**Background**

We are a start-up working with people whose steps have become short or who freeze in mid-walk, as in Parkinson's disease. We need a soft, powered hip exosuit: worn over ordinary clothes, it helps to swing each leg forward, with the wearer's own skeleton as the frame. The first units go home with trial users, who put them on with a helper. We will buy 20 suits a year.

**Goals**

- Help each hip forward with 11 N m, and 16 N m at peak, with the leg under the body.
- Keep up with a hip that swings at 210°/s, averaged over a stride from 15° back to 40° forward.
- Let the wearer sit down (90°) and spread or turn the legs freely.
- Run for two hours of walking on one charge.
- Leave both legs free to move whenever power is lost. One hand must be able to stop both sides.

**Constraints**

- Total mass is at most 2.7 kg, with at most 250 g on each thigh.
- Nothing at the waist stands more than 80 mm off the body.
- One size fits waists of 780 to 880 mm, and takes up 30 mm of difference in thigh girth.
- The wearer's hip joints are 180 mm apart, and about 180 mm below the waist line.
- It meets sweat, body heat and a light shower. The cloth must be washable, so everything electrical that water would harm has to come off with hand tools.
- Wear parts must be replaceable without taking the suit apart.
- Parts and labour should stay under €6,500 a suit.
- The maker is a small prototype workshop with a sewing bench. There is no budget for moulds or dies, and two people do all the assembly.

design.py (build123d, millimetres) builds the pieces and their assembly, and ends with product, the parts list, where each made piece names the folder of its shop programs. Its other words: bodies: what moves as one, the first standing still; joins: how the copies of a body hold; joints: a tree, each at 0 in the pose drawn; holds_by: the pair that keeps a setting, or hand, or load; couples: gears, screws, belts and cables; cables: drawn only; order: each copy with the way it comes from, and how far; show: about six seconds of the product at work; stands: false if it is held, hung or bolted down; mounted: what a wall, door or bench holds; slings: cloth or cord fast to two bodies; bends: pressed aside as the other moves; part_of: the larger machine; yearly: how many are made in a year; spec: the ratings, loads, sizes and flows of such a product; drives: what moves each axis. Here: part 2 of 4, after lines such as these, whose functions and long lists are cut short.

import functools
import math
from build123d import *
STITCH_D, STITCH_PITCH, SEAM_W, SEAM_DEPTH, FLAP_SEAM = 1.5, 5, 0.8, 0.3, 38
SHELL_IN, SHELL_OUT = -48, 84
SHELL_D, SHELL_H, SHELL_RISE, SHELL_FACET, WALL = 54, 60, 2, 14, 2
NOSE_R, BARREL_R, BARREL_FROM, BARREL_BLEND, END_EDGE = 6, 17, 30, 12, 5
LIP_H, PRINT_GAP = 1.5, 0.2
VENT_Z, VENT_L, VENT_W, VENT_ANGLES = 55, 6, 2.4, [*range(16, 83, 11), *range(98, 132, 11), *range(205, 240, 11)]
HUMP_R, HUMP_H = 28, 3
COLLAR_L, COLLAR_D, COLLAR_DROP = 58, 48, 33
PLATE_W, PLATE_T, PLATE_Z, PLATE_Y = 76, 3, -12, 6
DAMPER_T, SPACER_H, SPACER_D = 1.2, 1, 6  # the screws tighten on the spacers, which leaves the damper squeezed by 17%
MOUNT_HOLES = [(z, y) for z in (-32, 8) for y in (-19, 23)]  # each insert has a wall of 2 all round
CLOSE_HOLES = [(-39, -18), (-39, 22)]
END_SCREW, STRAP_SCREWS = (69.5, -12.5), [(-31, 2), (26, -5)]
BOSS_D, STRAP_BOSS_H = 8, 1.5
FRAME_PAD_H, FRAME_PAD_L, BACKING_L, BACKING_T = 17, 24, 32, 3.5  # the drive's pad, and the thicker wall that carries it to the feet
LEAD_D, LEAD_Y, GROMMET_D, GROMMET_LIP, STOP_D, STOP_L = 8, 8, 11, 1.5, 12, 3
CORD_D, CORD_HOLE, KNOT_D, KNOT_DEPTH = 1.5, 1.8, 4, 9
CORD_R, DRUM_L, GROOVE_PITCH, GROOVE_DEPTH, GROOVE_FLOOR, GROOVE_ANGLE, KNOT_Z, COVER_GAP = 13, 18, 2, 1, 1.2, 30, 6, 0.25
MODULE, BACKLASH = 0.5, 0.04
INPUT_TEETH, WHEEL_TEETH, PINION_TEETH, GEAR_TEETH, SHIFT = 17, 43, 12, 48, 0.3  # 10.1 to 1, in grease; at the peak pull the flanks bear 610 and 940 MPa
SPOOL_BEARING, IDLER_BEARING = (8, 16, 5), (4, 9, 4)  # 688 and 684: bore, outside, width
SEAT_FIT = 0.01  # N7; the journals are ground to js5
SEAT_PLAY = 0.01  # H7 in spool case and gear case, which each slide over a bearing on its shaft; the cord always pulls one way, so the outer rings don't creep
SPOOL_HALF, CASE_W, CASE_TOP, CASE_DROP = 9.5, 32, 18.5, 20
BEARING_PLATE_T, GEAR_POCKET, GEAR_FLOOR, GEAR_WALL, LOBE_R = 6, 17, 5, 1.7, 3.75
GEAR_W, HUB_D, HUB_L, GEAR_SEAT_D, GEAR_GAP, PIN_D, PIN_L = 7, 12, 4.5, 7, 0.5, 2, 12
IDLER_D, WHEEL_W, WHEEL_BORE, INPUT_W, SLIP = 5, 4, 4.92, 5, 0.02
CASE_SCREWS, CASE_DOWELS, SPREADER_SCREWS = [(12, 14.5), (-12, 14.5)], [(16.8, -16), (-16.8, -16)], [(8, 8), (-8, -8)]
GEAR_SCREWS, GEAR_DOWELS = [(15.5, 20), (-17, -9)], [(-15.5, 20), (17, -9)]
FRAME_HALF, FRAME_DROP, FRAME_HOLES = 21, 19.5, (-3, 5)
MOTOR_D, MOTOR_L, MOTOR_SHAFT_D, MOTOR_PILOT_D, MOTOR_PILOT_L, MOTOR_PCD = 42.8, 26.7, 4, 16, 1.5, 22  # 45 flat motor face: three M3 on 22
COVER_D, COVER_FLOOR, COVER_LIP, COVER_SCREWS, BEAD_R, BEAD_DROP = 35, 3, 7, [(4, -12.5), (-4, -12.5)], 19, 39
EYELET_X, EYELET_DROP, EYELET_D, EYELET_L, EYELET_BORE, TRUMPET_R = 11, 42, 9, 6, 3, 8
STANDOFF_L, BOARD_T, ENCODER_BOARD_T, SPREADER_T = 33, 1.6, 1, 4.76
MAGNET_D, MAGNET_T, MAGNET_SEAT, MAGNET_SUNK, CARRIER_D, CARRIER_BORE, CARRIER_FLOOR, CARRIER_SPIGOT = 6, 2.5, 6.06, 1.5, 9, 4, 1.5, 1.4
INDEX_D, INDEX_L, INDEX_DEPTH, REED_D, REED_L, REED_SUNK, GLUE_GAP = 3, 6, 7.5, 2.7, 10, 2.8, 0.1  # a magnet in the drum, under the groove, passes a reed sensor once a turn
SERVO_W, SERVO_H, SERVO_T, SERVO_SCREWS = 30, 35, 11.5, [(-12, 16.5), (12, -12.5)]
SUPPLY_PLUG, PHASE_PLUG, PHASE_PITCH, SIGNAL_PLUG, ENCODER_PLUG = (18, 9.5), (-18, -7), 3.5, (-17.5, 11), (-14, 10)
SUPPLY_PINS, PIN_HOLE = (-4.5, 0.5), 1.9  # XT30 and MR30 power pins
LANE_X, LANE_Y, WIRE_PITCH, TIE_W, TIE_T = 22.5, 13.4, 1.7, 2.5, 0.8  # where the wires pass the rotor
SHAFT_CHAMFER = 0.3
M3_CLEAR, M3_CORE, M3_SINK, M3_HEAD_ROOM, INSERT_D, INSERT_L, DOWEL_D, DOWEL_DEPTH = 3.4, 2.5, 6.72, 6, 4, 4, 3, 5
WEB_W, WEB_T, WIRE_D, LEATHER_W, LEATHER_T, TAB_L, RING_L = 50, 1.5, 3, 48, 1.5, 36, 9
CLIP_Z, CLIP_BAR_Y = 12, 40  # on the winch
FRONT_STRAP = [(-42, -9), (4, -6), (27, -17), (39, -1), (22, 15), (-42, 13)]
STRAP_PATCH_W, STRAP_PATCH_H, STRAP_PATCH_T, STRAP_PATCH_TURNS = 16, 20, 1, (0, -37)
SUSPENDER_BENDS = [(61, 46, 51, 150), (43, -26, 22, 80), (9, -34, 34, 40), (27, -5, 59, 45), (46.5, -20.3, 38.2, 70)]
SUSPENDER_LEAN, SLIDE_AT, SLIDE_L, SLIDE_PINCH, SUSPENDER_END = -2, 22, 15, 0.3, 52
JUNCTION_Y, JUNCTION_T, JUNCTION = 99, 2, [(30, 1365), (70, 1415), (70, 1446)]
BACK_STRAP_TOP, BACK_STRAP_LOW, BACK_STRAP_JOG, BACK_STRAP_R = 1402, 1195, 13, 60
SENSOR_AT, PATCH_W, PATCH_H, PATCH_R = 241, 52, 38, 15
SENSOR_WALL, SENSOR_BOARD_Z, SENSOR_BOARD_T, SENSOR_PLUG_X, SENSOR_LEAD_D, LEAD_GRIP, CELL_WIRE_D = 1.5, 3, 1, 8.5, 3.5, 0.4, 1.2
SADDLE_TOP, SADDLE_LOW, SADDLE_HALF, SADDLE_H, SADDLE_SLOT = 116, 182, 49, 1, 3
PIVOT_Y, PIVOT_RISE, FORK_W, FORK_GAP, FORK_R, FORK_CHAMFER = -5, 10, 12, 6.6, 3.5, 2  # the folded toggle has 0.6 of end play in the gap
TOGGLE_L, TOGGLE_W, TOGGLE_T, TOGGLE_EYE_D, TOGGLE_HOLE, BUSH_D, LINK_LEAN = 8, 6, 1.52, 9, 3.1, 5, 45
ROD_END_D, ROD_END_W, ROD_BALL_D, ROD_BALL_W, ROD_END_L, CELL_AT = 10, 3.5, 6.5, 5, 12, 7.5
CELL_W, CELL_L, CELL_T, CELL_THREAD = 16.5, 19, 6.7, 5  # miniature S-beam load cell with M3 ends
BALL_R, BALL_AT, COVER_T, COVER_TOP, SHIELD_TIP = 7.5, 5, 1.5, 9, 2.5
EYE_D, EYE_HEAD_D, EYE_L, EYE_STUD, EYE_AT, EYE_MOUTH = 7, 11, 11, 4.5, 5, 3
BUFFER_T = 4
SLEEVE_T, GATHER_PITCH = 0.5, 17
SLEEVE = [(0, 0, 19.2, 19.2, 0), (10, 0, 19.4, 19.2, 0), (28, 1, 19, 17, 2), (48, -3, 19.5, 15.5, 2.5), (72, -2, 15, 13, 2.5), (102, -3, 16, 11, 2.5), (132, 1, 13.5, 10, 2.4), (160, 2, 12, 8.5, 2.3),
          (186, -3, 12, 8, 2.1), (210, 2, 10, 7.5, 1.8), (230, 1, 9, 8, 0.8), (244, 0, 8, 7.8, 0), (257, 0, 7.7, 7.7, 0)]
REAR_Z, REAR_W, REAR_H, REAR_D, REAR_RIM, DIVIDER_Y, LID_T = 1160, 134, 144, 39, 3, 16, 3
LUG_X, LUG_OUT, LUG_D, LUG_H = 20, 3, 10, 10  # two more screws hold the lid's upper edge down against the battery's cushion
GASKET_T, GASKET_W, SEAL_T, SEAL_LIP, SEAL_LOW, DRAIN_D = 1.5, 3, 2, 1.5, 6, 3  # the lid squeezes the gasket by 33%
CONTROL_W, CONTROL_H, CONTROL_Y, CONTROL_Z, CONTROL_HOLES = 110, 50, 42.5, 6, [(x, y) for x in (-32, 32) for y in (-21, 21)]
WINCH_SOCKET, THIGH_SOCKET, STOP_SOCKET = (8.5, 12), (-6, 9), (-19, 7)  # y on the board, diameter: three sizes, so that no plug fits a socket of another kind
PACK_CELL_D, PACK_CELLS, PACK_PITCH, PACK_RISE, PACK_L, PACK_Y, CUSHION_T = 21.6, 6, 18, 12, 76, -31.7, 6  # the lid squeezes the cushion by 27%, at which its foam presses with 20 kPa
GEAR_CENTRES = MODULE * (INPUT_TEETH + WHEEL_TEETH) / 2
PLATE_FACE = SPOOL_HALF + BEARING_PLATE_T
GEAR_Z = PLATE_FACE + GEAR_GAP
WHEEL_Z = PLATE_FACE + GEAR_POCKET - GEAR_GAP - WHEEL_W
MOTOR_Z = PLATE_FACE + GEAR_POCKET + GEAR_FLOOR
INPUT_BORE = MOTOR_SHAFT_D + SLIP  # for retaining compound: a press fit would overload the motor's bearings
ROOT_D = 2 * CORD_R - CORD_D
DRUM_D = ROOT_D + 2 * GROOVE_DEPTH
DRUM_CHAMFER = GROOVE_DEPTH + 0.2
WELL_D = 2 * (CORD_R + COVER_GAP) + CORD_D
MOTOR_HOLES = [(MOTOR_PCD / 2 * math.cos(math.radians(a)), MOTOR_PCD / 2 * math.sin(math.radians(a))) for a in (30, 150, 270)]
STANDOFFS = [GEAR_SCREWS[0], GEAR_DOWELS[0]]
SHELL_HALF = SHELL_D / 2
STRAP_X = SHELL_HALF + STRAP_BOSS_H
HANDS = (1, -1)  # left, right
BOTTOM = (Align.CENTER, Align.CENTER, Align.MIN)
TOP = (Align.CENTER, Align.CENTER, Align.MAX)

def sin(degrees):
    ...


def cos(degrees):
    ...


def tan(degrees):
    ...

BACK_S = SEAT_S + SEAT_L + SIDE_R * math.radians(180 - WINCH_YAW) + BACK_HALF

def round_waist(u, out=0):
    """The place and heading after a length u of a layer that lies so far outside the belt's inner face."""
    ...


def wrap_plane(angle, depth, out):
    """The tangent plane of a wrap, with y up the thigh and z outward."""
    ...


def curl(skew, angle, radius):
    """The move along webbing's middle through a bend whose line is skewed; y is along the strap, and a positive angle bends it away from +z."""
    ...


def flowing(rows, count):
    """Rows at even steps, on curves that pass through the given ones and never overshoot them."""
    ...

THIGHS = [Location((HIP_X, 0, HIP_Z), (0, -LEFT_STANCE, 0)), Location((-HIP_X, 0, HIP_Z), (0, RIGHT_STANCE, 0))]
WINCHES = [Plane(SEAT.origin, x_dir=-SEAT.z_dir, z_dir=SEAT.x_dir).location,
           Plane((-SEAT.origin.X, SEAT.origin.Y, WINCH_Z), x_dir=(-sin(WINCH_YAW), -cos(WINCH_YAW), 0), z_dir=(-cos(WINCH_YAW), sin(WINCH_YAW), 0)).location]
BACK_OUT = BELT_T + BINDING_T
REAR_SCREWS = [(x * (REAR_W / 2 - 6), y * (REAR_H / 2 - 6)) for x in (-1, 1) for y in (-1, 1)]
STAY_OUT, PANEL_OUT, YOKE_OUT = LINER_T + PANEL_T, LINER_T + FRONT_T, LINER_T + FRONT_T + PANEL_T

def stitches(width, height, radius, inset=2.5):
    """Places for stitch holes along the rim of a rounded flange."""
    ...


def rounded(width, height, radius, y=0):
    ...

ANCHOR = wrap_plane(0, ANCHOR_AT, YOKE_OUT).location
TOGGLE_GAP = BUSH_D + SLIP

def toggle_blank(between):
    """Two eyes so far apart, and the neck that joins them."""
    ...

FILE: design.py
def make_toggle():
    outline = Plane.XZ * toggle_blank(2 * TOGGLE_L)
    with BuildPart() as toggle:  # a strip folded round the bush; x along the pin, z along the pull
        with BuildSketch(Plane.YZ):
            SlotCenterPoint((0, TOGGLE_L / 2), (0, 0), TOGGLE_GAP + 2 * TOGGLE_T)
        extrude(amount=TOGGLE_W / 2, both=True)
        extrude(outline.split(Plane.XY), amount=TOGGLE_GAP / 2 + TOGGLE_T, both=True)
        with BuildSketch(Plane.YZ):
            SlotCenterPoint((0, TOGGLE_L), (0, 0), TOGGLE_GAP)
        extrude(amount=TOGGLE_EYE_D, both=True, mode=Mode.SUBTRACT)
        with Locations(Location((0, 0, TOGGLE_L), (90, 0, 0))):
            Hole(TOGGLE_HOLE / 2)
    return toggle.part


def make_rod_end():
    with BuildPart() as housing:  # z along the pull; it lies flat on the thigh
        Cylinder(ROD_END_D / 2, ROD_END_W, rotation=(90, 0, 0))
        Cylinder(1.5, ROD_END_L, align=BOTTOM)
        Sphere(ROD_BALL_D / 2 + SLIP, rotation=(90, 0, 0), mode=Mode.SUBTRACT)
    return housing.part


def make_rod_ball():
    with BuildPart() as ball:  # its bore runs along z
        Sphere(ROD_BALL_D / 2)
        Box(ROD_END_D, ROD_END_D, ROD_BALL_W, mode=Mode.INTERSECT)
        Hole((DOWEL_D + SLIP) / 2)
    return ball.part


def make_load_cell():
    with BuildPart() as cell:  # z along the pull
        Box(CELL_W, CELL_T, CELL_L, align=BOTTOM)
        with Locations((1.5, 0, CELL_THREAD + 1), (-1.5, 0, CELL_L - CELL_THREAD - 1)):
            Box(CELL_W - 3, CELL_T, 0.8, mode=Mode.SUBTRACT)
        with Locations((0, 0, 0), (0, 0, CELL_L)):
            Cylinder(1.5, 2 * CELL_THREAD, mode=Mode.SUBTRACT)
    return cell.part


CELL_WIRE_AT = 8


def make_cell_cover():
    half, front = CELL_W / 2 + 2, CELL_T / 2 + 2
    with BuildPart() as cover:  # captive under the eye's head; it touches only the cord's end of the cell
        extrude(Pos(0, 0, 2) * rounded(2 * half, 2 * front, 2), amount=CELL_L + COVER_T - 2)
        chamfer(cover.faces().sort_by(Axis.Z)[-1].edges(), 1)
        with BuildSketch(Plane.XZ.offset(front)):
            Polygon((0, -SHIELD_TIP), (half - 2, 1), (half - 2, 2), (2 - half, 2), (2 - half, 1), align=None)
        extrude(amount=-COVER_T)
        with Locations((0, 0, CELL_L + COVER_T)):
            Cylinder(EYE_D / 2 + 1.5, BALL_AT, align=BOTTOM)
            with Locations((0, 0, BALL_AT)):
                Sphere(BALL_R, arc_size1=-40, align=None)  # the sleeve's cuff grips it
        split(bisect_by=Plane.XY.offset(CELL_L + COVER_TOP), keep=Keep.BOTTOM)
        Box(CELL_W + 0.8, CELL_T + 0.8, CELL_L, align=BOTTOM, mode=Mode.SUBTRACT)
        Hole(EYE_D / 2 + PRINT_GAP)
        with BuildSketch(Plane.XZ):
            SlotCenterPoint((0, 0), (0, CELL_WIRE_AT), 3)
        extrude(amount=-CELL_T, mode=Mode.SUBTRACT)
    return cover.part


EYE_SHANK, EYE_CHAMFER, STUD_RELIEF, STUD_CORE, STUD_CHAMFER = COVER_TOP + PRINT_GAP, 0.3, 1.3, 2.3, 0.4


def make_cord_eye():
    with BuildPart() as eye:  # its shank seats on the load cell, and its head is knurled; the cord runs down its axis to a knot in the cross hole
        Cylinder(EYE_D / 2, EYE_SHANK, align=BOTTOM)
        with Locations((0, 0, EYE_L)):
            Cylinder(EYE_HEAD_D / 2, EYE_L - EYE_SHANK, align=TOP)
        chamfer(eye.edges().sort_by(Axis.Z)[-1], EYE_CHAMFER)
        Cylinder(STUD_CORE / 2, STUD_RELIEF, align=TOP)
        with Locations((0, 0, -STUD_RELIEF)):
            Cylinder(1.5, EYE_STUD - STUD_RELIEF, align=TOP)
        chamfer(eye.edges().sort_by(Axis.Z)[0], STUD_CHAMFER)
        with Locations(Location((0, 0, EYE_AT), (0, 90, 0))):
            Hole(KNOT_D / 2)
        with Locations((0, 0, EYE_L)):
            CounterSinkHole(CORD_HOLE / 2, EYE_MOUTH / 2, EYE_L - EYE_AT, 90)
    return eye.part


def buffer_pattern():
    with BuildSketch() as pattern:
        Circle(EYE_HEAD_D / 2)
        Circle(EYE_MOUTH / 2, mode=Mode.SUBTRACT)
    return pattern.face()


def make_cord_buffer():
    return flat_piece(buffer_pattern(), BUFFER_T)


def make_inline_plug():
    with BuildPart() as plug:  # along y
        with BuildSketch():
            Polygon((0, -14), (2.2, -14), (3, -10), (3, -7), (3.5, -7), (3.5, -1), (2.9, -1), (2.9, 0), (3.5, 0), (3.5, 7), (3, 7), (3, 10), (1.6, 14), (0, 14), align=None)
        revolve(axis=Axis.Y)
    return plug.part


def make_lead_clip():
    with BuildPart() as clip:  # the wire runs along x
        Box(8, 4.5, 3, align=BOTTOM)
        fillet(clip.edges().filter_by(Axis.X).group_by(Axis.Z)[-1], 1.4)
        with Locations(Location((0, 0, 1.5), (0, 90, 0))):
            Hole(1)
        with Locations((0, 0, 1.5)):
            Box(8, CELL_WIRE_D - 0.2, 3, align=BOTTOM, mode=Mode.SUBTRACT)  # the wire is pressed in from above
    return clip.part


EYELET_TIGHT, EYELET_EDGE, EYELET_HEAD_D, EYELET_HEAD, THROAT_Z = 0.1, 1, 11, 2, 3
ANCHORS = [thigh * ANCHOR for thigh in THIGHS]
PIVOTS = [anchor * Pos(0, PIVOT_Y, SADDLE_H + PIVOT_RISE) for anchor in ANCHORS]
EYELETS = [winch * Location((-hand * EYELET_X, -EYELET_DROP, 0), (-90, 0, 0)) for winch, hand in zip(WINCHES, HANDS)]  # z points up, to the spool


def link_places(pivot, eyelet):
    """The toggle's place and the rod end's: z toward the eyelet as far as each can turn, y toward the thigh."""
    throat, pin = (eyelet * Pos(0, 0, THROAT_Z)).position, Plane(pivot).x_dir
    square = (throat - pivot.position).cross(pin)
    toggle = Plane(pivot.position, x_dir=pin, z_dir=pin.cross(square))
    ball = toggle.offset(TOGGLE_L).origin
    return toggle.location, Plane(ball, x_dir=square.cross(throat - ball), z_dir=throat - ball).location


TOGGLES, LINKS = zip(*(link_places(pivot, eyelet) for pivot, eyelet in zip(PIVOTS, EYELETS)))
CELLS = [link * Pos(0, 0, CELL_AT) for link in LINKS]
SENSOR = wrap_plane(0, SENSOR_AT, PANEL_OUT).location


# ======== Gathered sleeve over the cord

SLEEVE_ENDS = [((winch * Pos(0, -BEAD_DROP, 0)).position, (cell * Pos(0, 0, CELL_L + COVER_T + BALL_AT)).position) for winch, cell in zip(WINCHES, CELLS)]
SLEEVE_LAP = 1.5
SLEEVE_STEPS = 100


def sleeve_arch(row, side, inset):
    """Half of the sleeve's section. Its gathers run aslant, and crowd toward the cuff."""
    x, sway, width, depth, gather = row
    wave = 360 * (x + x * x / 900) / (GATHER_PITCH + 7)
    points = []
    for a in range(0, 181, 20):
        fold = gather * sin(wave + 75 * cos(a) * side * sin(wave / 3.3)) - inset
        points.append(Vector(x, side * sway + (width + fold) * cos(a), (depth + fold) * sin(a)))
    return Edge.make_spline(points, parameters=list(range(len(points))))


def sleeve_rows():
    rows = flowing(SLEEVE, 5 * SLEEVE_STEPS)
    return [min(rows, key=lambda row: abs(row[0] - SLEEVE[-1][0] * k / SLEEVE_STEPS)) for k in range(SLEEVE_STEPS + 1)]


def sleeve_half(side):
    sections = []
    for row in sleeve_rows():
        outer, inner = sleeve_arch(row, side, 0), sleeve_arch(row, side, SLEEVE_T)
        sections.append(Face(Wire([outer, Edge.make_line(outer @ 1, inner @ 1), inner, Edge.make_line(inner @ 0, outer @ 0)])))
    with BuildPart() as half:
        loft(sections, clean=False)
    return half.part


def make_sleeve_front():
    return sleeve_half(1)


def make_sleeve_back():
    return sleeve_half(-1)


def sleeve_place(top, cuff, way):
    down = (cuff - top).normalized()
    return Plane(top - down * SLEEVE_LAP, x_dir=down, z_dir=down.cross(Vector(-way, 0, 0))).location


SLEEVES = [sleeve_place(*SLEEVE_ENDS[0], -1), sleeve_place(*SLEEVE_ENDS[1], 1)]


# ======== Suspenders

CLIP = Location((-STRAP_X - WEB_T - 1, CLIP_BAR_Y, CLIP_Z), (0, -90, 0))  # x across the strap, y up, z outward
TURN_R = WIRE_D / 2
RING_TOP = WINCHES[0] * CLIP * Pos(0, TAB_L + RING_L, 0) * Rot(-SUSPENDER_LEAN, 0, 0)
DOUBLED = WIRE_D + WEB_T


def strap_section(place, skew):
    half, slope = WEB_W / 2, tan(skew)
    return place * Face(Wire.make_polygon([(-half, -half * slope, -WEB_T / 2), (half, half * slope, -WEB_T / 2), (half, half * slope, WEB_T / 2), (-half, -half * slope, WEB_T / 2)]))


def strap_lofts(place, bends, end):
    """The sections of each straight and each bend of a run of webbing."""
    lofts, last = [], 0
    for run, skew, angle, radius in bends:
        start = place * Pos(0, run, 0)
        lofts.append([strap_section(place, last), strap_section(start, skew)])
        lofts.append([strap_section(start * curl(skew, angle * k / 8 or 1e-9, radius), skew) for k in range(9)])
        place, last = start * curl(skew, angle, radius), skew
    return [*lofts, [strap_section(place, last), strap_section(place * Pos(0, end, 0), 0)]]


def return_leg():
    """The end that doubles back from the ring to the slide: its one bend, and the straight after it."""
    run, skew, angle, radius = SUSPENDER_BENDS[0]
    return [(run, skew, angle, radius - DOUBLED)], SLIDE_AT + 4


def suspender():
    lofts = strap_lofts(Pos(0, 0, DOUBLED / 2), SUSPENDER_BENDS, SUSPENDER_END) + strap_lofts(Pos(0, 0, -DOUBLED / 2), *return_leg())
    with BuildPart() as strap:
        with BuildSketch(Plane.YZ):
            Circle(TURN_R + WEB_T)
            Circle(TURN_R, mode=Mode.SUBTRACT)
            split(bisect_by=Plane.YZ, keep=Keep.BOTTOM)
        extrude(amount=WEB_W / 2, both=True)
        for sections in lofts:
            loft(sections, clean=False)
    return strap.part


def make_left_suspender():
    return suspender()


def make_right_suspender():
    left = suspender()
    with BuildPart() as strap:
        mirror(left, about=Plane.YZ)
    return strap.part


def mirrored(place):
    """The same place on the wearer's right."""
    plane = Plane(place)
    flip = lambda v: Vector(-v.X, v.Y, v.Z)
    return Plane(flip(plane.origin), x_dir=-flip(plane.x_dir), z_dir=flip(plane.z_dir)).location


CLIPS = [WINCHES[0] * CLIP, mirrored(WINCHES[0] * CLIP)]
SLIDE = RING_TOP * Pos(0, SUSPENDER_BENDS[0][0], DOUBLED / 2) * curl(*SUSPENDER_BENDS[0][1:]) * Pos(0, SLIDE_AT, 0)


def make_slide():
    with BuildPart() as slide:  # the webbing lies about z = 0, pinched between the middle bar and the two outer ones
        with Locations((0, 0, WEB_T / 2 - SLIDE_PINCH)):
            Box(WEB_W + 7, SLIDE_L, 2.5, align=BOTTOM)
            fillet(slide.edges().filter_by(Axis.Z), 2.5)
            Box(WEB_W + 2, SLIDE_L - 7, 2.5, align=BOTTOM, mode=Mode.SUBTRACT)
        with Locations((0, 0, -WEB_T / 2)):
            Box(WEB_W + 7, 5, WIRE_D, align=TOP)
        with GridLocations(WEB_W + 4.5, 0, 2, 1):
            Box(2.5, 5, WEB_T)
    return slide.part


RING_R = 3
RING_W = WEB_W + 2 * RING_R + 2


def make_ring():
    with BuildPart() as ring:  # welded shut
        with BuildLine() as wire:
            FilletPolyline((0, 0), (RING_W / 2, 0), (RING_W / 2, RING_L), (0, RING_L), radius=RING_R)
        with BuildSketch(Plane.YZ):
            Circle(WIRE_D / 2)
        sweep(path=wire.line)
        mirror(about=Plane.YZ)
    return ring.part


TAB_BUTT, TAB_GAP, TAB_RIVET, TAB_RIVET_HOLE = 15.5, 1, TAB_L / 2 + 3, 3.2


def tab_stitches():
    return [(x, y) for x in range(-16, 17, 4) for y in (4, TAB_L - 4)] + [(20 * sin(a), TAB_L - 8 - 17 * cos(a)) for a in range(-90, 91, 15)]


def make_leather_tab():
    with BuildPart() as tab:  # folded round both rings; its ends butt behind, and a row of stitches holds each
        with BuildSketch(Plane.YZ):
            with Locations((TAB_L / 2, 0)):
                SlotCenterToCenter(TAB_L, WIRE_D + 2 * LEATHER_T)
                SlotCenterToCenter(TAB_L, WIRE_D, mode=Mode.SUBTRACT)
            with Locations((TAB_BUTT, -WIRE_D / 2 - LEATHER_T / 2)):
                Rectangle(TAB_GAP, LEATHER_T + 1, mode=Mode.SUBTRACT)
        extrude(amount=LEATHER_W / 2, both=True)
        with Locations((0, TAB_RIVET)):
            Hole(TAB_RIVET_HOLE / 2)
        with Locations(tab_stitches()):
            Cylinder(STITCH_D / 2, WIRE_D + LEATHER_T, align=BOTTOM, mode=Mode.SUBTRACT)
    return tab.part


def tab_core_pattern():
    with BuildSketch() as pattern:
        with Locations((0, TAB_L / 2)):
            RectangleRounded(LEATHER_W - 2, TAB_L - WIRE_D - 1, 1)
        with Locations((0, TAB_RIVET)):
            Circle(TAB_RIVET_HOLE / 2, mode=Mode.SUBTRACT)
    return pattern.face()


def flat_piece(pattern, thickness):
    with BuildPart() as piece:
        extrude(pattern, amount=thickness, dir=(0, 0, 1))
    return piece.part


def make_tab_core():
    return flat_piece(tab_core_pattern(), WIRE_D)


def make_suspender_clip():
    with BuildPart() as clip:  # its jaws are 0.4 closer than the front strap is thick
        with Locations((0, -21, -1.2)):
            Box(24, 31, 8.2, align=BOTTOM)
        fillet(clip.edges().filter_by(Axis.Z), 4)
        fillet(clip.faces().sort_by(Axis.Z)[-1].edges(), 2.5)
        with Locations((0, -20.5, -1.2 - WEB_T + 0.4)):
            Box(21, 28, 1.1, align=TOP)
        with Locations((0, -13.25, -1.75)):
            Box(21, 13.5, 2)
        with Locations(Location((0, -RING_L, 0), (0, 90, 0))):
            Hole(WIRE_D / 2)
    return clip.part


def front_strap_pattern():
    with BuildSketch() as pattern:
        Polygon(*FRONT_STRAP, align=None)
        fillet(pattern.vertices(), 1.5)
        with Locations(STRAP_SCREWS):
            Circle(M3_CLEAR / 2, mode=Mode.SUBTRACT)
    return pattern.face()


def make_front_strap():
    return flat_piece(front_strap_pattern(), WEB_T)


def strap_patch_pattern():
    with BuildSketch() as pattern:
        RectangleRounded(STRAP_PATCH_W, STRAP_PATCH_H, 1)
        Circle(M3_CLEAR / 2, mode=Mode.SUBTRACT)
    return pattern.face()


def make_strap_patch():
    return flat_piece(strap_patch_pattern(), STRAP_PATCH_T)


def junction_pattern():
    with BuildSketch() as pattern:
        Polygon(*JUNCTION, *((-x, z) for x, z in JUNCTION[::-1]), align=None)
        fillet(pattern.vertices(), 8)
    return pattern.face()


def make_junction():
    return flat_piece(junction_pattern(), JUNCTION_T)


def back_strap_course():
    """The bends that take the back strap from the junction to the belt's inner face, and its last straight."""
    reach, first = BACK_STRAP_R + WEB_T / 2, 32
    jog = (JUNCTION_Y - round_waist(BACK_S)[0].Y - BACK_OUT - 2 * reach * (1 - cos(BACK_STRAP_JOG))) / sin(BACK_STRAP_JOG)
    rest = BACK_STRAP_TOP - BACK_STRAP_LOW - first - 2 * reach * sin(BACK_STRAP_JOG) - jog * cos(BACK_STRAP_JOG)
    return [(first, 0, BACK_STRAP_JOG, BACK_STRAP_R), (jog, 0, -BACK_STRAP_JOG, BACK_STRAP_R)], rest


def make_back_strap():
    lofts = strap_lofts(Location(), *back_strap_course())
    with BuildPart() as strap:
        for sections in lofts:
            loft(sections)
    return strap.part


# ======== Winch shells: the left winch has its front toward -x

def shell_section(inset, corner):
    a, b, facet = SHELL_HALF - inset, SHELL_H / 2 - inset, SHELL_FACET - (2 - math.sqrt(2)) * inset
    with BuildSketch() as section:
        with Locations((0, SHELL_RISE)):
            Rectangle(2 * a, 2 * b)
        chamfer(section.vertices(), facet)
        fillet(section.vertices(), corner - inset)
    return section.face()


@functools.cache
def shell_body(inset):
    """The winch's skin, or what lies so far inside it: angular over spool and gears, round over the motor."""
    nose, barrel = shell_section(inset, NOSE_R), shell_section(inset, BARREL_R)
    with BuildPart() as body:
        extrude(Pos(0, 0, SHELL_IN + inset) * nose, amount=BARREL_FROM - SHELL_IN - inset)
        loft([Pos(0, 0, BARREL_FROM) * nose, Pos(0, 0, BARREL_FROM + BARREL_BLEND) * barrel])
        extrude(Pos(0, 0, BARREL_FROM + BARREL_BLEND) * barrel, amount=SHELL_OUT - inset - BARREL_FROM - BARREL_BLEND)
        chamfer(body.faces().sort_by(Axis.Z)[0].edges(), END_EDGE - 0.6 * inset - 0.5)
        fillet(body.faces().sort_by(Axis.Z)[-1].edges(), END_EDGE + 2 - inset)
    return body.part


def across(x, *places):
    """Places (z, y) on the plane at x, for features that point toward +x."""
    return Locations([Location((x, y, z), (0, 90, 0)) for z, y in places])


@functools.cache
def shell_blank():
    """Both shells in one, with collar, vents and the lead's hole."""
    skin, room = shell_body(0), shell_body(WALL)
    with BuildPart() as hump:
        with Locations(Location((0, SHELL_RISE + SHELL_H / 2 + HUMP_H - HUMP_R, VENT_Z), (0, 90, 0))):
            Sphere(HUMP_R, rotation=(0, 0, -90))
        split(bisect_by=Plane.ZX.offset(SHELL_RISE + SHELL_H / 2 - 2 * WALL))
    with BuildPart() as shell:
        add(skin)
        for drop, shrink in ((SHELL_H / 2 - SHELL_FACET, 0), (COLLAR_DROP, 5)):
            with BuildSketch(Plane.XZ.offset(drop)):
                SlotOverall(COLLAR_L - shrink, COLLAR_D - shrink, rotation=90)
        loft()
        fillet(shell.faces().sort_by(Axis.Y)[0].edges(), 1.5)
        add(hump.part)
        add(room, mode=Mode.SUBTRACT)
        with BuildSketch(Plane.XZ.offset(CASE_DROP)):
            Circle(COVER_D / 2 + PRINT_GAP)
        extrude(amount=COLLAR_DROP, mode=Mode.SUBTRACT)
        with BuildSketch(*(Plane((0, SHELL_RISE, VENT_Z), x_dir=(0, 0, 1), z_dir=(-cos(a), sin(a), 0)) for a in VENT_ANGLES)):
            SlotOverall(VENT_L, VENT_W)
        extrude(amount=SHELL_H, mode=Mode.SUBTRACT)
        with Locations((0, LEAD_Y, SHELL_OUT)):
            Hole(GROMMET_D / 2, 2 * WALL)
    return shell.part


def shell_lip(outer, inner, height):
    outside, inside = shell_body(outer), shell_body(inner)
    with BuildPart() as lip:
        add(outside)
        add(inside, mode=Mode.SUBTRACT)
        with Locations((-height / 2, 0, 0)):
            Box(height, 3 * SHELL_H, 3 * SHELL_OUT, mode=Mode.INTERSECT)
    return lip.part


def shell_posts(side):
    """The posts that the closing screws pass, and the ledge under the bearing plate."""
    skin = shell_body(WALL / 4)
    with BuildPart() as posts:
        with across(side * SHELL_HALF / 2, *CLOSE_HOLES, END_SCREW):
            Cylinder(BOSS_D / 2, SHELL_HALF)
        with Locations((side * (FRAME_HALF - 1), -FRAME_DROP - PRINT_GAP, PLATE_FACE - 2.5)):
            Box(11, 8, 5, align=(Align.CENTER, Align.MAX, Align.CENTER))
        add(skin, mode=Mode.INTERSECT)
    return posts.part


BOSS_IN, SCREW_SEAT, FRAME_Z = FRAME_HALF + 0.3, 4, SPOOL_HALF + BEARING_PLATE_T / 2


@functools.cache
def rear_shell():
    blank, room, posts, lip = shell_blank(), shell_body(WALL), shell_posts(1), shell_lip(WALL / 2 + PRINT_GAP / 2, WALL + 0.1, LIP_H)
    with BuildPart() as feet:
        with across(SHELL_HALF, *MOUNT_HOLES):
            Cylinder(BOSS_D / 2, 11, align=TOP)
        add(room, mode=Mode.SUBTRACT)
        Cylinder(COVER_D / 2 + WALL / 2, SHELL_H, rotation=(90, 0, 0), mode=Mode.SUBTRACT)
    with BuildPart() as backing:
        with across(SHELL_HALF, (FRAME_Z, SHELL_RISE)):
            Box(BACKING_L, SHELL_H, BACKING_T, align=TOP)
        add(room, mode=Mode.INTERSECT)
    with BuildPart() as shell:
        add(blank)
        split(bisect_by=Plane.YZ)
        add([lip & blank, posts, feet.part, backing.part])
        with across(BOSS_IN, *MOUNT_HOLES):
            Cylinder(BOSS_D / 2, SHELL_HALF - BOSS_IN, align=BOTTOM)
        with BuildSketch(Plane.YZ.offset(FRAME_HALF)):
            with Locations((sum(FRAME_HOLES) / 2, FRAME_Z)):
                RectangleRounded(FRAME_PAD_H, FRAME_PAD_L, BOSS_D / 2)
        extrude(amount=SHELL_HALF - FRAME_HALF - 1)
        with across(SHELL_HALF, *MOUNT_HOLES):
            Cylinder(INSERT_D / 2, INSERT_L + 0.7, align=TOP, mode=Mode.SUBTRACT)
        with across(SHELL_HALF, *((FRAME_Z, y) for y in FRAME_HOLES)):
            CounterSinkHole(M3_CLEAR / 2, M3_SINK / 2, 7, 90)
        with across(SCREW_SEAT, *CLOSE_HOLES):
            Cylinder(M3_CLEAR / 2, 2 * SCREW_SEAT, mode=Mode.SUBTRACT)
            Cylinder(M3_HEAD_ROOM / 2, SHELL_HALF, align=BOTTOM, mode=Mode.SUBTRACT)
        with across(0, END_SCREW):
            Cylinder(INSERT_D / 2, INSERT_L + 1.5, align=BOTTOM, mode=Mode.SUBTRACT)
    return shell.part

@functools.cache
def front_shell():
    blank, posts, rebate = shell_blank(), shell_posts(-1), shell_lip(WALL / 2 - PRINT_GAP / 2, WALL + 0.3, LIP_H + PRINT_GAP)
    with BuildPart() as shell:
        add(blank)
        split(bisect_by=Plane.YZ, keep=Keep.BOTTOM)
        add(rebate, mode=Mode.SUBTRACT)
        add(posts)
        with across(-STRAP_X, *STRAP_SCREWS):
            Cylinder(BOSS_D / 2, STRAP_X - BOSS_IN, align=BOTTOM)
            Cylinder(INSERT_D / 2, INSERT_L + 1.5, align=BOTTOM, mode=Mode.SUBTRACT)
        with BuildSketch(Plane.YZ.offset(-BOSS_IN)):
            SlotCenterPoint((sum(FRAME_HOLES) / 2, FRAME_Z), (FRAME_HOLES[1], FRAME_Z), BEARING_PLATE_T)
        extrude(amount=BOSS_IN + 1 - SHELL_HALF)
        with across(0, *CLOSE_HOLES):
            Cylinder(INSERT_D / 2, INSERT_L + 1.5, align=TOP, mode=Mode.SUBTRACT)
        with across(-SCREW_SEAT, END_SCREW):
            Cylinder(M3_CLEAR / 2, 2 * SCREW_SEAT, mode=Mode.SUBTRACT)
            Cylinder(M3_HEAD_ROOM / 2, SHELL_HALF, align=TOP, mode=Mode.SUBTRACT)
    return shell.part


def other_hand(part):
    with BuildPart() as piece:
        mirror(part, about=Plane.YZ)
    return piece.part


def make_left_rear_shell():
    return rear_shell()


def make_left_front_shell():
    return front_shell()


def make_right_rear_shell():
    return other_hand(rear_shell())


def make_right_front_shell():
    return other_hand(front_shell())


def plate_holes():
    """The winch's feet from the middle of the belt plate; each has a twin, so that one plate serves both sides."""
    return [(z - PLATE_Z, y - PLATE_Y) for z, y in MOUNT_HOLES]


def make_belt_plate():
    rim = stitches(PLATE_W, PLATE_W, 9, inset=3.5)
    with BuildPart() as plate:
        extrude(rounded(PLATE_W, PLATE_W, 9), amount=PLATE_T)
        chamfer(plate.faces().sort_by(Axis.Z)[-1].edges(), 0.8)
        with Locations(plate_holes()):
            Cylinder(SPACER_D / 2, PLATE_T + SPACER_H, align=BOTTOM)
        with Locations(rim):
            Hole(STITCH_D / 2)
        with Locations([Location((x, y, 0), (180, 0, 0)) for x, y in plate_holes()]):
            CounterSinkHole(M3_CLEAR / 2, M3_SINK / 2, counter_sink_angle=90)
    return plate.part


def damper_pattern():
    holes = plate_holes()
    with BuildSketch() as pattern:
        with Locations((0, (holes[0][1] + holes[1][1]) / 2)):
            RectangleRounded(holes[-1][0] - holes[0][0] + 10, holes[1][1] - holes[0][1] + 10, 5)
        with Locations(holes):
            Circle(SPACER_D / 2 + PRINT_GAP, mode=Mode.SUBTRACT)
    return pattern.face()


def make_damper():
    return flat_piece(damper_pattern(), DAMPER_T)


def make_grommet():
    with BuildPart() as grommet:  # the wall lies from z = 0 down
        with BuildSketch(Plane.XZ):
            bore, neck = LEAD_D / 2, GROMMET_D / 2
            Polygon((bore, -WALL - GROMMET_LIP), (7, -WALL - GROMMET_LIP), (7, -WALL), (neck, -WALL), (neck, 0), (7, 0), (7, 1.5), (5.5, 2), (5, 4), (bore, 4), align=None)
        revolve(axis=Axis.Z)
    return grommet.part


# ======== Drive: motor, input gear, stepped idler, spool gear and spool, in three milled parts

def gear_outline(teeth, shift=0):
    """Involute teeth of 20 degrees, with one of them on +x."""
    pitch = MODULE * teeth / 2
    base, root, tip = pitch * cos(20), pitch + (shift - 1.25) * MODULE, pitch + (shift + 1) * MODULE
    thickness, foot = MODULE * (math.pi / 2 + 2 * shift * tan(20)) - BACKLASH, max(root, base)

    def half_angle(r):
        roll = math.acos(min(base / r, 1))
        return math.degrees(thickness / (2 * pitch) + tan(20) - math.radians(20) - math.tan(roll) + roll)

    with BuildSketch() as outline:
        with BuildLine():
            for k in range(teeth):
                at = lambda r, side, tooth=k: Vector(r, 0).rotate(Axis.Z, 360 * tooth / teeth + side * half_angle(r))
                for side in (-1, 1):
                    ThreePointArc(at(foot, side), at(foot + 0.4 * (tip - foot), side), at(tip, side))
                    if base > root:
                        Line(at(root, side), at(base, side))
                Line(at(tip, -1), at(tip, 1))
                Line(at(root, 1), at(root, -1, k + 1))
        make_face()
    return outline.face()


def make_input_gear():
    teeth = gear_outline(INPUT_TEETH)
    with BuildPart() as gear:
        extrude(teeth, amount=INPUT_W, dir=(0, 0, 1))
        Hole(INPUT_BORE / 2)
        chamfer(gear.edges().filter_by(GeomType.CIRCLE).filter_by(lambda e: e.is_closed), SHAFT_CHAMFER)
    return gear.part


def make_idler_wheel():
    teeth = gear_outline(WHEEL_TEETH)
    with BuildPart() as wheel:
        extrude(teeth, amount=WHEEL_W, dir=(0, 0, 1))
        Hole(WHEEL_BORE / 2)
        chamfer(wheel.edges().filter_by(GeomType.CIRCLE).filter_by(lambda e: e.is_closed), SHAFT_CHAMFER)
    return wheel.part


IDLER_FROM, IDLER_TO = PLATE_FACE - IDLER_BEARING[2], PLATE_FACE + GEAR_POCKET + IDLER_BEARING[2]
PINION_Z = GEAR_Z + HUB_L - GEAR_GAP


def make_idler_shaft():
    teeth = gear_outline(PINION_TEETH, SHIFT)
    with BuildPart() as shaft:
        with Locations((0, 0, IDLER_FROM)):
            Cylinder(IDLER_BEARING[0] / 2, IDLER_TO - IDLER_FROM, align=BOTTOM)
        chamfer(shaft.edges().filter_by(GeomType.CIRCLE), SHAFT_CHAMFER)
        with Locations((0, 0, PLATE_FACE)):
            Cylinder(IDLER_D / 2, GEAR_POCKET, align=BOTTOM)  # knurled under the wheel
        extrude(Pos(0, 0, PINION_Z) * teeth, amount=WHEEL_Z - PINION_Z, dir=(0, 0, 1))
    return shaft.part


PIN_Z, HUB_R = GEAR_Z + HUB_L / 2, 0.5


def make_spool_gear():
    teeth = gear_outline(GEAR_TEETH, -SHIFT)
    with BuildPart() as gear:
        Cylinder(HUB_D / 2, HUB_L, align=BOTTOM)
        extrude(Pos(0, 0, HUB_L) * teeth, amount=GEAR_W, dir=(0, 0, 1))
        fillet(gear.edges().filter_by(GeomType.CIRCLE).filter_by(lambda e: e.is_closed).sort_by(Axis.Z)[-1], HUB_R)
        Hole(GEAR_SEAT_D / 2)
        chamfer(gear.edges().filter_by(GeomType.CIRCLE).filter_by(lambda e: e.is_closed and e.radius < 0.4 * HUB_D), SHAFT_CHAMFER)
        with Locations(Location((0, 0, HUB_L / 2), (0, 90, 0))):
            Hole(PIN_D / 2)
    return gear.part


SPOOL_FROM, SPOOL_TO, SHOULDER_D = -SPOOL_HALF - SPOOL_BEARING[2], GEAR_Z + HUB_L + GEAR_W - GEAR_GAP, 10


def spool_steps():
    """Diameter, from, to."""
    return [(SPOOL_BEARING[0], SPOOL_FROM, -SPOOL_HALF), (SHOULDER_D, -SPOOL_HALF, -DRUM_L / 2), (DRUM_D, -DRUM_L / 2, DRUM_L / 2),
            (SHOULDER_D, DRUM_L / 2, SPOOL_HALF), (SPOOL_BEARING[0], SPOOL_HALF, GEAR_Z), (GEAR_SEAT_D - SLIP, GEAR_Z, SPOOL_TO)]


def groove_turn():
    """One turn of the groove, from +x at z = 0."""
    floor, rim = GROOVE_FLOOR / 2, GROOVE_FLOOR / 2 + (GROOVE_DEPTH + 0.2) * tan(GROOVE_ANGLE / 2)
    with BuildPart() as groove:
        with BuildLine() as path:
            Helix(GROOVE_PITCH, GROOVE_PITCH, CORD_R)
        with BuildSketch(Plane.XZ):
            Polygon((ROOT_D / 2, -floor), (DRUM_D / 2 + 0.2, -rim), (DRUM_D / 2 + 0.2, rim), (ROOT_D / 2, floor), align=None)
        sweep(path=path.line, is_frenet=True)
    return groove.part


def make_spool():
    groove, turns = groove_turn(), round(DRUM_L / GROOVE_PITCH)
    with BuildPart() as spool:
        with BuildSketch(Plane.XZ):
            Polygon((0, SPOOL_FROM), *((d / 2, z) for d, start, end in spool_steps() for z in (start, end)), (0, SPOOL_TO), align=None)
        revolve(axis=Axis.Z)
        rounds = spool.edges().filter_by(GeomType.CIRCLE)
        chamfer(rounds.group_by(SortBy.RADIUS)[-1], DRUM_CHAMFER)
        ends = spool.edges().filter_by(GeomType.CIRCLE).sort_by(Axis.Z)
        chamfer([ends[0], ends[-1]], SHAFT_CHAMFER)
        for n in range(-1, turns + 1):
            add(Location((0, 0, n * GROOVE_PITCH - DRUM_L / 2)) * groove, mode=Mode.SUBTRACT)
        with Locations([Location((DRUM_D / 2, 0, side * KNOT_Z), (0, 90, 0)) for side in (-1, 1)]):
            CounterBoreHole(CORD_HOLE / 2, KNOT_D / 2, KNOT_DEPTH)
        with Locations(Location((DRUM_D / 2, 0, 0), (0, 90, 0))):
            Hole((INDEX_D + GLUE_GAP) / 2, INDEX_DEPTH)
        with Locations(Location((0, 0, PIN_Z), (0, 90, 0))):
            Hole(PIN_D / 2)
    return spool.part


# Standing, the cord leaves the drum's front after 1.76 turns, and the index faces its sensor. A stride back leaves 1.4; sitting would take 4.7. The groove has room for 5.3.
# Home is the index. The rotor stands 42 degrees further on each time that it passes, so the encoder tells which turn it is, and the cord's length is known after any stop.
# The drive winds in no further than 4.1 turns, which is 75 degrees of the hip. Beyond that the cord hangs slack and the link lies down; if the drive runs on, a rubber buffer meets the eyelet.
CORD_LEAN = math.degrees(math.atan2(CORD_R - EYELET_X, EYELET_DROP - THROAT_Z))
TURNS_ON = 1.75 + CORD_LEAN / 360
CORD_Z = TURNS_ON * GROOVE_PITCH - KNOT_Z


def make_winding():
    with BuildPart() as winding:  # from the hole in the drum, which is on +x here
        with BuildLine() as path:
            Helix(GROOVE_PITCH, TURNS_ON * GROOVE_PITCH, CORD_R, center=(0, 0, -KNOT_Z))
        with BuildSketch(Plane(path.line @ 0, z_dir=path.line % 0)):
            Circle(CORD_D / 2)
        sweep(path=path.line, is_frenet=True)
    return winding.part


WINDOW_X, WINDOW_L = 9.8, 10


@functools.cache
def spool_cover():
    """The left one: a plug for the collar, with a saddle that shuts the well under the drum, the eyelet's seat and the sleeve's bead."""
    top, low = BEAD_DROP - COLLAR_DROP - PRINT_GAP, BEAD_DROP - EYELET_DROP
    bead = lambda rise: (math.sqrt(BEAD_R ** 2 - rise ** 2), rise - BEAD_DROP)
    with BuildPart() as cover:
        with BuildSketch():
            with BuildLine():
                Polyline(bead(top), (COVER_D / 2, top - BEAD_DROP), (COVER_D / 2, -CASE_DROP), (0, -CASE_DROP), (0, -CASE_DROP - COVER_FLOOR),
                         (COVER_D / 2 - WALL, -CASE_DROP - COVER_FLOOR), (COVER_D / 2 - WALL, -EYELET_DROP), bead(low))
                ThreePointArc(bead(low), bead(0), bead(top))
            make_face()
        revolve(axis=Axis.Y)
        with Locations((0, -CASE_DROP)):
            Box(WELL_D - 2 * PRINT_GAP, CASE_DROP - COVER_LIP, 2 * (SPOOL_HALF - PRINT_GAP), align=(Align.CENTER, Align.MIN, Align.CENTER))
        Cylinder(WELL_D / 2, COVER_D, mode=Mode.SUBTRACT)
        with Locations((-WINDOW_X, -CASE_DROP)):
            Box(WELL_D / 2, CASE_DROP, WINDOW_L, align=(Align.MAX, Align.MIN, Align.CENTER), mode=Mode.SUBTRACT)
        with Locations(Location((-EYELET_X, -EYELET_DROP, 0), (-90, 0, 0))):
            Cylinder(EYELET_D / 2 + WALL - PRINT_GAP, EYELET_DROP - CASE_DROP, align=BOTTOM)
            Cylinder(EYELET_D / 2, EYELET_DROP - CASE_DROP, align=BOTTOM, mode=Mode.SUBTRACT)
        with Locations([Location((x, -EYELET_DROP, z), (90, 0, 0)) for x, z in COVER_SCREWS]):
            CounterBoreHole(M3_CLEAR / 2, M3_HEAD_ROOM / 2, EYELET_DROP - CASE_DROP - COVER_FLOOR, EYELET_DROP - CASE_DROP)
    return cover.part


def make_left_spool_cover():
    return spool_cover()


def make_right_spool_cover():
    return other_hand(spool_cover())


def trumpet(z):
    """The eyelet's bore at a height: its radius, and z."""
    return EYELET_BORE / 2 + TRUMPET_R - math.sqrt(TRUMPET_R ** 2 - (z - THROAT_Z) ** 2), z


def eyelet_section():
    shank, head = (EYELET_D + EYELET_TIGHT) / 2, EYELET_HEAD_D / 2
    with BuildSketch() as section:
        with BuildLine():
            Polyline(trumpet(EYELET_L), (shank - SHAFT_CHAMFER, EYELET_L), (shank, EYELET_L - SHAFT_CHAMFER), (shank, 0), (head, 0), (head, -EYELET_HEAD), trumpet(-EYELET_HEAD))
            ThreePointArc(*(trumpet(z) for z in (-EYELET_HEAD, THROAT_Z, EYELET_L)))
        make_face()
        fillet(section.vertices().sort_by(Axis.X)[:2], EYELET_EDGE)
    return Plane.XZ * section.face()


def make_eyelet():
    section = eyelet_section()
    with BuildPart() as eyelet:  # its shank is knurled; the cord bends over one long polished curve
        revolve(section, axis=Axis.Z)
    return eyelet.part


LEAD_IN, END_PLAY, SPOOL_LIP_D, IDLER_LIP_D, INPUT_HOLE, CUTTER_R = 0.3, 0.1, 14, 7, 11, 3.5


def bearing_seat(diameter, depth, lip, play=-SEAT_FIT):
    """A cutter for a seat that goes down from z = 0, with its lead-in and the hole through the shoulder."""
    with BuildPart() as seat:
        with BuildSketch(Plane.XZ):
            r = (diameter + play) / 2
            Polygon((0, 0), (r + LEAD_IN, 0), (r, -LEAD_IN), (r, -depth), (lip / 2, -depth), (lip / 2, -depth - 4), (0, -depth - 4), align=None)
        revolve(axis=Axis.Z)
    return seat.part


def well_outline():
    """A U that is open below, with no edge for the cord to meet."""
    with BuildSketch() as outline:
        SlotCenterPoint((0, -CASE_DROP / 2), (0, 0), WELL_D)
    return outline.face()


def case_outline():
    (x, y), half = CASE_DOWELS[0], CASE_W / 2
    side = [(x + CUTTER_R, -CASE_DROP), (x + CUTTER_R, y + 2), (half, y + 2 + x + CUTTER_R - half), (half, CASE_TOP)]
    with BuildSketch() as outline:
        Polygon(*side, *((-x, y) for x, y in side[::-1]), align=None)
        fillet(outline.vertices().group_by(Axis.Y)[2], 8)
        fillet(outline.vertices().group_by(Axis.Y)[0] + outline.vertices().group_by(Axis.Y)[-1], 4)
    return outline.face()


CASE_SEAT, COVER_THREAD = -10.5, 6.5


def make_spool_case():
    outline, well, seat = case_outline(), well_outline(), bearing_seat(SPOOL_BEARING[1], SPOOL_BEARING[2] + END_PLAY, SPOOL_LIP_D, SEAT_PLAY)
    with BuildPart() as case:
        extrude(Pos(0, 0, -PLATE_FACE) * outline, amount=PLATE_FACE + SPOOL_HALF, dir=(0, 0, 1))
        extrude(Pos(0, 0, -SPOOL_HALF) * well, amount=2 * SPOOL_HALF, dir=(0, 0, 1), mode=Mode.SUBTRACT)
        add(Pos(0, 0, -SPOOL_HALF) * seat, mode=Mode.SUBTRACT)
        with Locations([Location((x, y, -PLATE_FACE), (180, 0, 0)) for x, y in CASE_SCREWS]):
            CounterBoreHole(M3_CLEAR / 2, M3_HEAD_ROOM / 2, PLATE_FACE + CASE_SEAT)
        with Locations(SPREADER_SCREWS):
            Hole(1.5)
        with Locations([(x, y, SPOOL_HALF) for x, y in CASE_DOWELS]):
            Cylinder(DOWEL_D / 2, DOWEL_DEPTH + 1, align=TOP, mode=Mode.SUBTRACT)
        with Locations([Location((x, -CASE_DROP, z), (-90, 0, 0)) for x, z in COVER_SCREWS]):
            Cylinder(1.5, COVER_THREAD, align=BOTTOM, mode=Mode.SUBTRACT)
            Cylinder(M3_CORE / 2, COVER_THREAD + 1, align=BOTTOM, mode=Mode.SUBTRACT)
        with Locations(Location((0, CASE_TOP, 0), (-90, 0, 0))):
            Hole((REED_D + GLUE_GAP) / 2, REED_SUNK)
    return case.part


def bearing_plate_outline():
    side = [(FRAME_HALF - 2.6, -FRAME_DROP), (FRAME_HALF, 2.6 - FRAME_DROP), (FRAME_HALF, 20.5), (12.5, 29)]
    with BuildSketch() as outline:
        Polygon(*side, *((-x, y) for x, y in side[::-1]), align=None)
        fillet(outline.vertices(), 3)
    return outline.face()


FRAME_THREAD = 7


def make_bearing_plate():
    outline, spool, idler = bearing_plate_outline(), bearing_seat(*SPOOL_BEARING[1:], SPOOL_LIP_D), bearing_seat(*IDLER_BEARING[1:], IDLER_LIP_D)
    with BuildPart() as plate:
        extrude(outline, amount=BEARING_PLATE_T, dir=(0, 0, 1))
        add([Rot(180, 0, 0) * spool, Pos(0, GEAR_CENTRES, BEARING_PLATE_T) * idler], mode=Mode.SUBTRACT)
        with Locations([Location((x, y, 0), (180, 0, 0)) for x, y in GEAR_SCREWS]):
            CounterSinkHole(M3_CLEAR / 2, M3_SINK / 2, counter_sink_angle=90)
        with Locations(CASE_SCREWS):
            Hole(1.5)
        with Locations(CASE_DOWELS + GEAR_DOWELS):
            Hole((DOWEL_D + SLIP) / 2)
        with Locations([Location((side * FRAME_HALF, y, BEARING_PLATE_T / 2), (0, side * 90, 0)) for side in (-1, 1) for y in FRAME_HOLES]):
            Cylinder(1.5, FRAME_THREAD, align=TOP, mode=Mode.SUBTRACT)
            Cylinder(M3_CORE / 2, FRAME_THREAD + 1, align=TOP, mode=Mode.SUBTRACT)
    return plate.part


POCKET_R, IDLER_POCKET_R, GEAR_THREAD = 15.3, 12, 7


def gear_pocket_outline(wall=0):
    lean = math.degrees(math.asin((POCKET_R - IDLER_POCKET_R) / GEAR_CENTRES))
    big, small = POCKET_R + wall, IDLER_POCKET_R + wall
    with BuildSketch() as outline:
        with BuildLine():
            low, high = ([(side * r * cos(lean), y + r * sin(lean)) for side in (-1, 1)] for r, y in ((big, 0), (small, GEAR_CENTRES)))
            ThreePointArc(low[0], (0, -big), low[1])
            ThreePointArc(high[0], (0, GEAR_CENTRES + small), high[1])
            for a, b in zip(low, high):
                Line(a, b)
        make_face()
    return outline.face()


def gear_case_outline():
    wall = gear_pocket_outline(GEAR_WALL)
    with BuildSketch() as outline:
        add(wall)
        with Locations(GEAR_SCREWS + GEAR_DOWELS):
            Circle(LOBE_R)
        fillet([v for v in outline.vertices() if any(abs(math.dist((v.X, v.Y), lobe) - LOBE_R) < 1e-4 for lobe in GEAR_SCREWS + GEAR_DOWELS) and wall.outer_wire().distance_to(v) < 1e-4], CUTTER_R)
    return outline.face()


GEAR_CASE_H = GEAR_POCKET + GEAR_FLOOR


def make_gear_case():
    outline, pocket, idler = gear_case_outline(), gear_pocket_outline(), bearing_seat(IDLER_BEARING[1], IDLER_BEARING[2] + END_PLAY, IDLER_LIP_D, SEAT_PLAY)
    with BuildPart() as case:
        extrude(outline, amount=GEAR_CASE_H, dir=(0, 0, 1))
        extrude(pocket, amount=GEAR_POCKET, dir=(0, 0, 1), mode=Mode.SUBTRACT)
        add(Location((0, GEAR_CENTRES, GEAR_POCKET), (180, 0, 0)) * idler, mode=Mode.SUBTRACT)
        with Locations((0, 0, GEAR_CASE_H)):
            CounterBoreHole(INPUT_HOLE / 2, MOTOR_PILOT_D / 2, MOTOR_PILOT_L + END_PLAY)  # centres the motor
        with Locations([Location((x, y, GEAR_POCKET), (180, 0, 0)) for x, y in MOTOR_HOLES]):
            CounterSinkHole(M3_CLEAR / 2, M3_SINK / 2, counter_sink_angle=90)
        with Locations(GEAR_SCREWS):
            Cylinder(1.5, GEAR_THREAD, align=BOTTOM, mode=Mode.SUBTRACT)
            Hole(M3_CORE / 2)
        with Locations(GEAR_DOWELS):
            Cylinder(DOWEL_D / 2, DOWEL_DEPTH + 1, align=BOTTOM, mode=Mode.SUBTRACT)
            Hole(M3_CORE / 2)
        with Locations([(x, y, GEAR_CASE_H) for x, y in STANDOFFS]):
            Cylinder(1.5, GEAR_THREAD, align=TOP, mode=Mode.SUBTRACT)
    return case.part


MOTOR_FLANGE = 7


def make_stator():
    with BuildPart() as stator:
        Cylinder(17, MOTOR_FLANGE, align=BOTTOM)
        Cylinder((MOTOR_PILOT_D - SLIP) / 2, MOTOR_PILOT_L, align=TOP)
        Cylinder(8, MOTOR_L - 5, align=BOTTOM)
        with Locations((0, 0, 15)):
            with PolarLocations(12, 12):
                Box(10, 2.4, 9)
            with PolarLocations(13, 12):
                Box(5, 5, 12.5)
            with PolarLocations(17, 12):
                Box(1.2, 7.4, 9)
        Hole(MOTOR_SHAFT_D / 2 + 0.05)
        with Locations(MOTOR_HOLES):
            Cylinder(1.5, MOTOR_FLANGE - 1, align=BOTTOM, mode=Mode.SUBTRACT)
    return stator.part


def make_rotor():
    with BuildPart() as rotor:
        with Locations((0, 0, MOTOR_L)):
            Cylinder(MOTOR_D / 2, MOTOR_L - MOTOR_FLANGE - 1, align=TOP)
            chamfer(rotor.edges().sort_by(Axis.Z)[-1], 1.2)
            with PolarLocations(13, 6):
                Hole(4)
        with Locations((0, 0, MOTOR_L - 4.9)):
            Cylinder(18.4, MOTOR_L, align=TOP, mode=Mode.SUBTRACT)
        with Locations((0, 0, MOTOR_L)):
            Cylinder(MOTOR_SHAFT_D / 2, MOTOR_Z + MOTOR_L - WHEEL_Z, align=TOP)
            Cylinder(MAGNET_SEAT / 2, MAGNET_SUNK, align=TOP, mode=Mode.SUBTRACT)
        chamfer(rotor.edges().sort_by(Axis.Z)[0], SHAFT_CHAMFER)
    return rotor.part


CARRIER_H = CARRIER_FLOOR + MAGNET_SUNK


def make_magnet_carrier():
    with BuildPart() as carrier:  # its shoulder lies on the rotor at z = 0
        Cylinder(CARRIER_D / 2, CARRIER_H, align=BOTTOM)
        Cylinder(MAGNET_D / 2, CARRIER_SPIGOT, align=TOP)
        chamfer(carrier.edges().sort_by(Axis.Z)[0], SHAFT_CHAMFER)
        with Locations((0, 0, CARRIER_H)):
            CounterBoreHole(CARRIER_BORE / 2, MAGNET_SEAT / 2, MAGNET_SUNK)
    return carrier.part


STANDOFF_STUD = 5


def make_standoff():
    with BuildPart() as standoff:
        with BuildSketch():
            RegularPolygon(2.5, 6, major_radius=False)
        extrude(amount=STANDOFF_L)
        Cylinder(1.5, STANDOFF_STUD, align=TOP)
        with Locations((0, 0, STANDOFF_L)):
            Cylinder(1.5, 7, align=TOP, mode=Mode.SUBTRACT)
    return standoff.part


def make_cable_tie():
    post = [Vector(STANDOFFS[0]) + Vector(2.5 / cos(30), 0).rotate(Axis.Z, a) for a in (60, 120, 180, 240)]
    wires = [Vector(LANE_X + x * WIRE_PITCH, LANE_Y + y * WIRE_PITCH) for x, y in ((-0.3, -1.5), (0.5, -1.5), (0.5, 1.3))]
    with BuildPart() as tie:
        with BuildSketch():
            Polygon(*post, *wires, align=None)
            offset(amount=TIE_T)
            Polygon(*post, *wires, align=None, mode=Mode.SUBTRACT)
        extrude(amount=TIE_W / 2, both=True)
    return tie.part


def encoder_outline():
    with BuildSketch() as outline:
        Polygon((9, -8), (19.5, 4), (19.5, 24), (-19.5, 24), (-19.5, 4), (-9, -8), align=None)
        fillet(outline.vertices(), 4)
    return outline.face()


def drive_board_outline():
    with BuildSketch() as outline:
        with Locations((0, SHELL_RISE)):
            Rectangle(41.6, 44)
        chamfer(outline.vertices(), 4)
    return outline.face()


def drilled(outline, thickness, holes, diameter, power_pins=()):
    with BuildPart() as board:
        extrude(outline, amount=thickness, dir=(0, 0, 1))
        with Locations(holes):
            Hole(diameter / 2)
        if power_pins:
            with Locations(power_pins):
                Hole(PIN_HOLE / 2)
    return board.part


def make_encoder_board():
    return drilled(encoder_outline(), ENCODER_BOARD_T, STANDOFFS, 3.2)


def make_drive_board():
    pins = [(SUPPLY_PLUG[0], SUPPLY_PLUG[1] + y) for y in SUPPLY_PINS] + [(PHASE_PLUG[0], PHASE_PLUG[1] + n * PHASE_PITCH) for n in (-1, 0, 1)]
    return drilled(drive_board_outline(), BOARD_T, SERVO_SCREWS, 2.2, pins)


def spreader_outline():
    return rounded(SERVO_W, SERVO_H + 1, 2, y=SHELL_RISE).face()


def make_heat_spreader():
    outline = spreader_outline()
    with BuildPart() as spreader:
        extrude(outline, amount=SPREADER_T, dir=(0, 0, 1))
        with Locations(SERVO_SCREWS):
            Hole(1)
        with Locations([Location((x, y, 0), (180, 0, 0)) for x, y in SPREADER_SCREWS]):
            CounterSinkHole(M3_CLEAR / 2, M3_SINK / 2, counter_sink_angle=90)
    return spreader.part


def make_servo_drive():
    with BuildPart() as servo:
        extrude(rounded(SERVO_W, SERVO_H, 2, y=SHELL_RISE), amount=SERVO_T)
        with Locations((0, SHELL_RISE, 2), (0, SHELL_RISE, 6)):
            Box(SERVO_W, SERVO_H - 12, 2.4, mode=Mode.SUBTRACT)
            Box(SERVO_W - 3, SERVO_H - 12, 2.4)
        with Locations(SERVO_SCREWS):
            Hole(1.1)
    return servo.part


def mated_plug(width, length, height, seam):
    """A board's header with its keyed plug in it; it stands on z = 0."""
    with BuildPart() as plug:
        Box(width - 0.8, length - 0.8, height, align=BOTTOM)
        chamfer(plug.edges().filter_by(Axis.Z).group_by(Axis.Y)[-1], min(width, length) / 5)
        Box(width, length, seam, align=BOTTOM)
    return plug.part


POWER_PLUG_H, SIGNAL_PLUG_H, SMALL_PLUG_H = 15, 7, 3


# ======== Rear case with controller and battery

LID_POSTS = REAR_SCREWS + [(x, DIVIDER_Y - 8) for x, y in REAR_SCREWS[::2]]
LID_LUGS = [(side * LUG_X, -REAR_H / 2 - LUG_OUT) for side in (-1, 1)]
LID_SCREWS = LID_POSTS + LID_LUGS
LID_Z, SKIRT_T, SKIRT_H, LID_RIB = REAR_D + SPACER_H, 1.1, 2, 4.5
CONTROL_TOP = CONTROL_Z + BOARD_T
BATTERY_LEAD_Z, PACK_END = CONTROL_TOP + 2.6, PACK_Y + PACK_L / 2
SIDE_SOCKETS = {1: [WINCH_SOCKET, THIGH_SOCKET], -1: [WINCH_SOCKET, THIGH_SOCKET, STOP_SOCKET]}
SEAL_X = REAR_W / 2 - 1 - SEAL_T


def socket_axis(socket):
    """y and z in the case."""
    return CONTROL_Y + socket[0], CONTROL_TOP + socket[1] / 2 + 1


def socket_window(hand, margin):
    """The notch in a side wall for its sockets, in y and z, and so much more."""
    (end, first), (start, last) = (SIDE_SOCKETS[hand][n] for n in (0, -1))
    start, end = CONTROL_Y + start - last / 2 - 1 - margin, CONTROL_Y + end + first / 2 + 1 + margin
    with BuildSketch() as window:
        with Locations(((start + end) / 2, REAR_D)):
            Rectangle(end - start, REAR_D - SEAL_LOW + margin, align=(Align.CENTER, Align.MAX))
        fillet(window.vertices().group_by(Axis.Y)[0], 2 + margin)
    return window.face()


def seal_pattern(hand):
    window = socket_window(hand, SEAL_LIP)
    with BuildSketch() as pattern:
        add(window)
        for socket in SIDE_SOCKETS[hand]:
            with Locations(socket_axis(socket)):
                Circle(socket[1] / 2 - PRINT_GAP, mode=Mode.SUBTRACT)  # it is stretched over the socket
    return pattern.face()


def make_left_socket_seal():
    return flat_piece(seal_pattern(1), SEAL_T)


def make_right_socket_seal():
    return flat_piece(seal_pattern(-1), SEAL_T)


SEAL_PLANES = [Plane.YZ.offset(hand * (SEAL_X + SEAL_T / 2) - SEAL_T / 2) for hand in HANDS]


def make_rear_plate():
    width, height = REAR_W + 2 * REAR_RIM, REAR_H + 2 * REAR_RIM
    rim = stitches(width, height, 9)
    with BuildPart() as plate:  # the case comes off it, so that the belt can be washed
        extrude(rounded(width, height, 9), amount=PLATE_T)
        extrude(rounded(width - 24, height - 24, 14), amount=PLATE_T, mode=Mode.SUBTRACT)
        with Locations(rim):
            Hole(STITCH_D / 2)
        with Locations([Location((x, y, 0), (180, 0, 0)) for x, y in REAR_SCREWS]):
            CounterSinkHole(M3_CLEAR / 2, M3_SINK / 2, counter_sink_angle=90)
    return plate.part
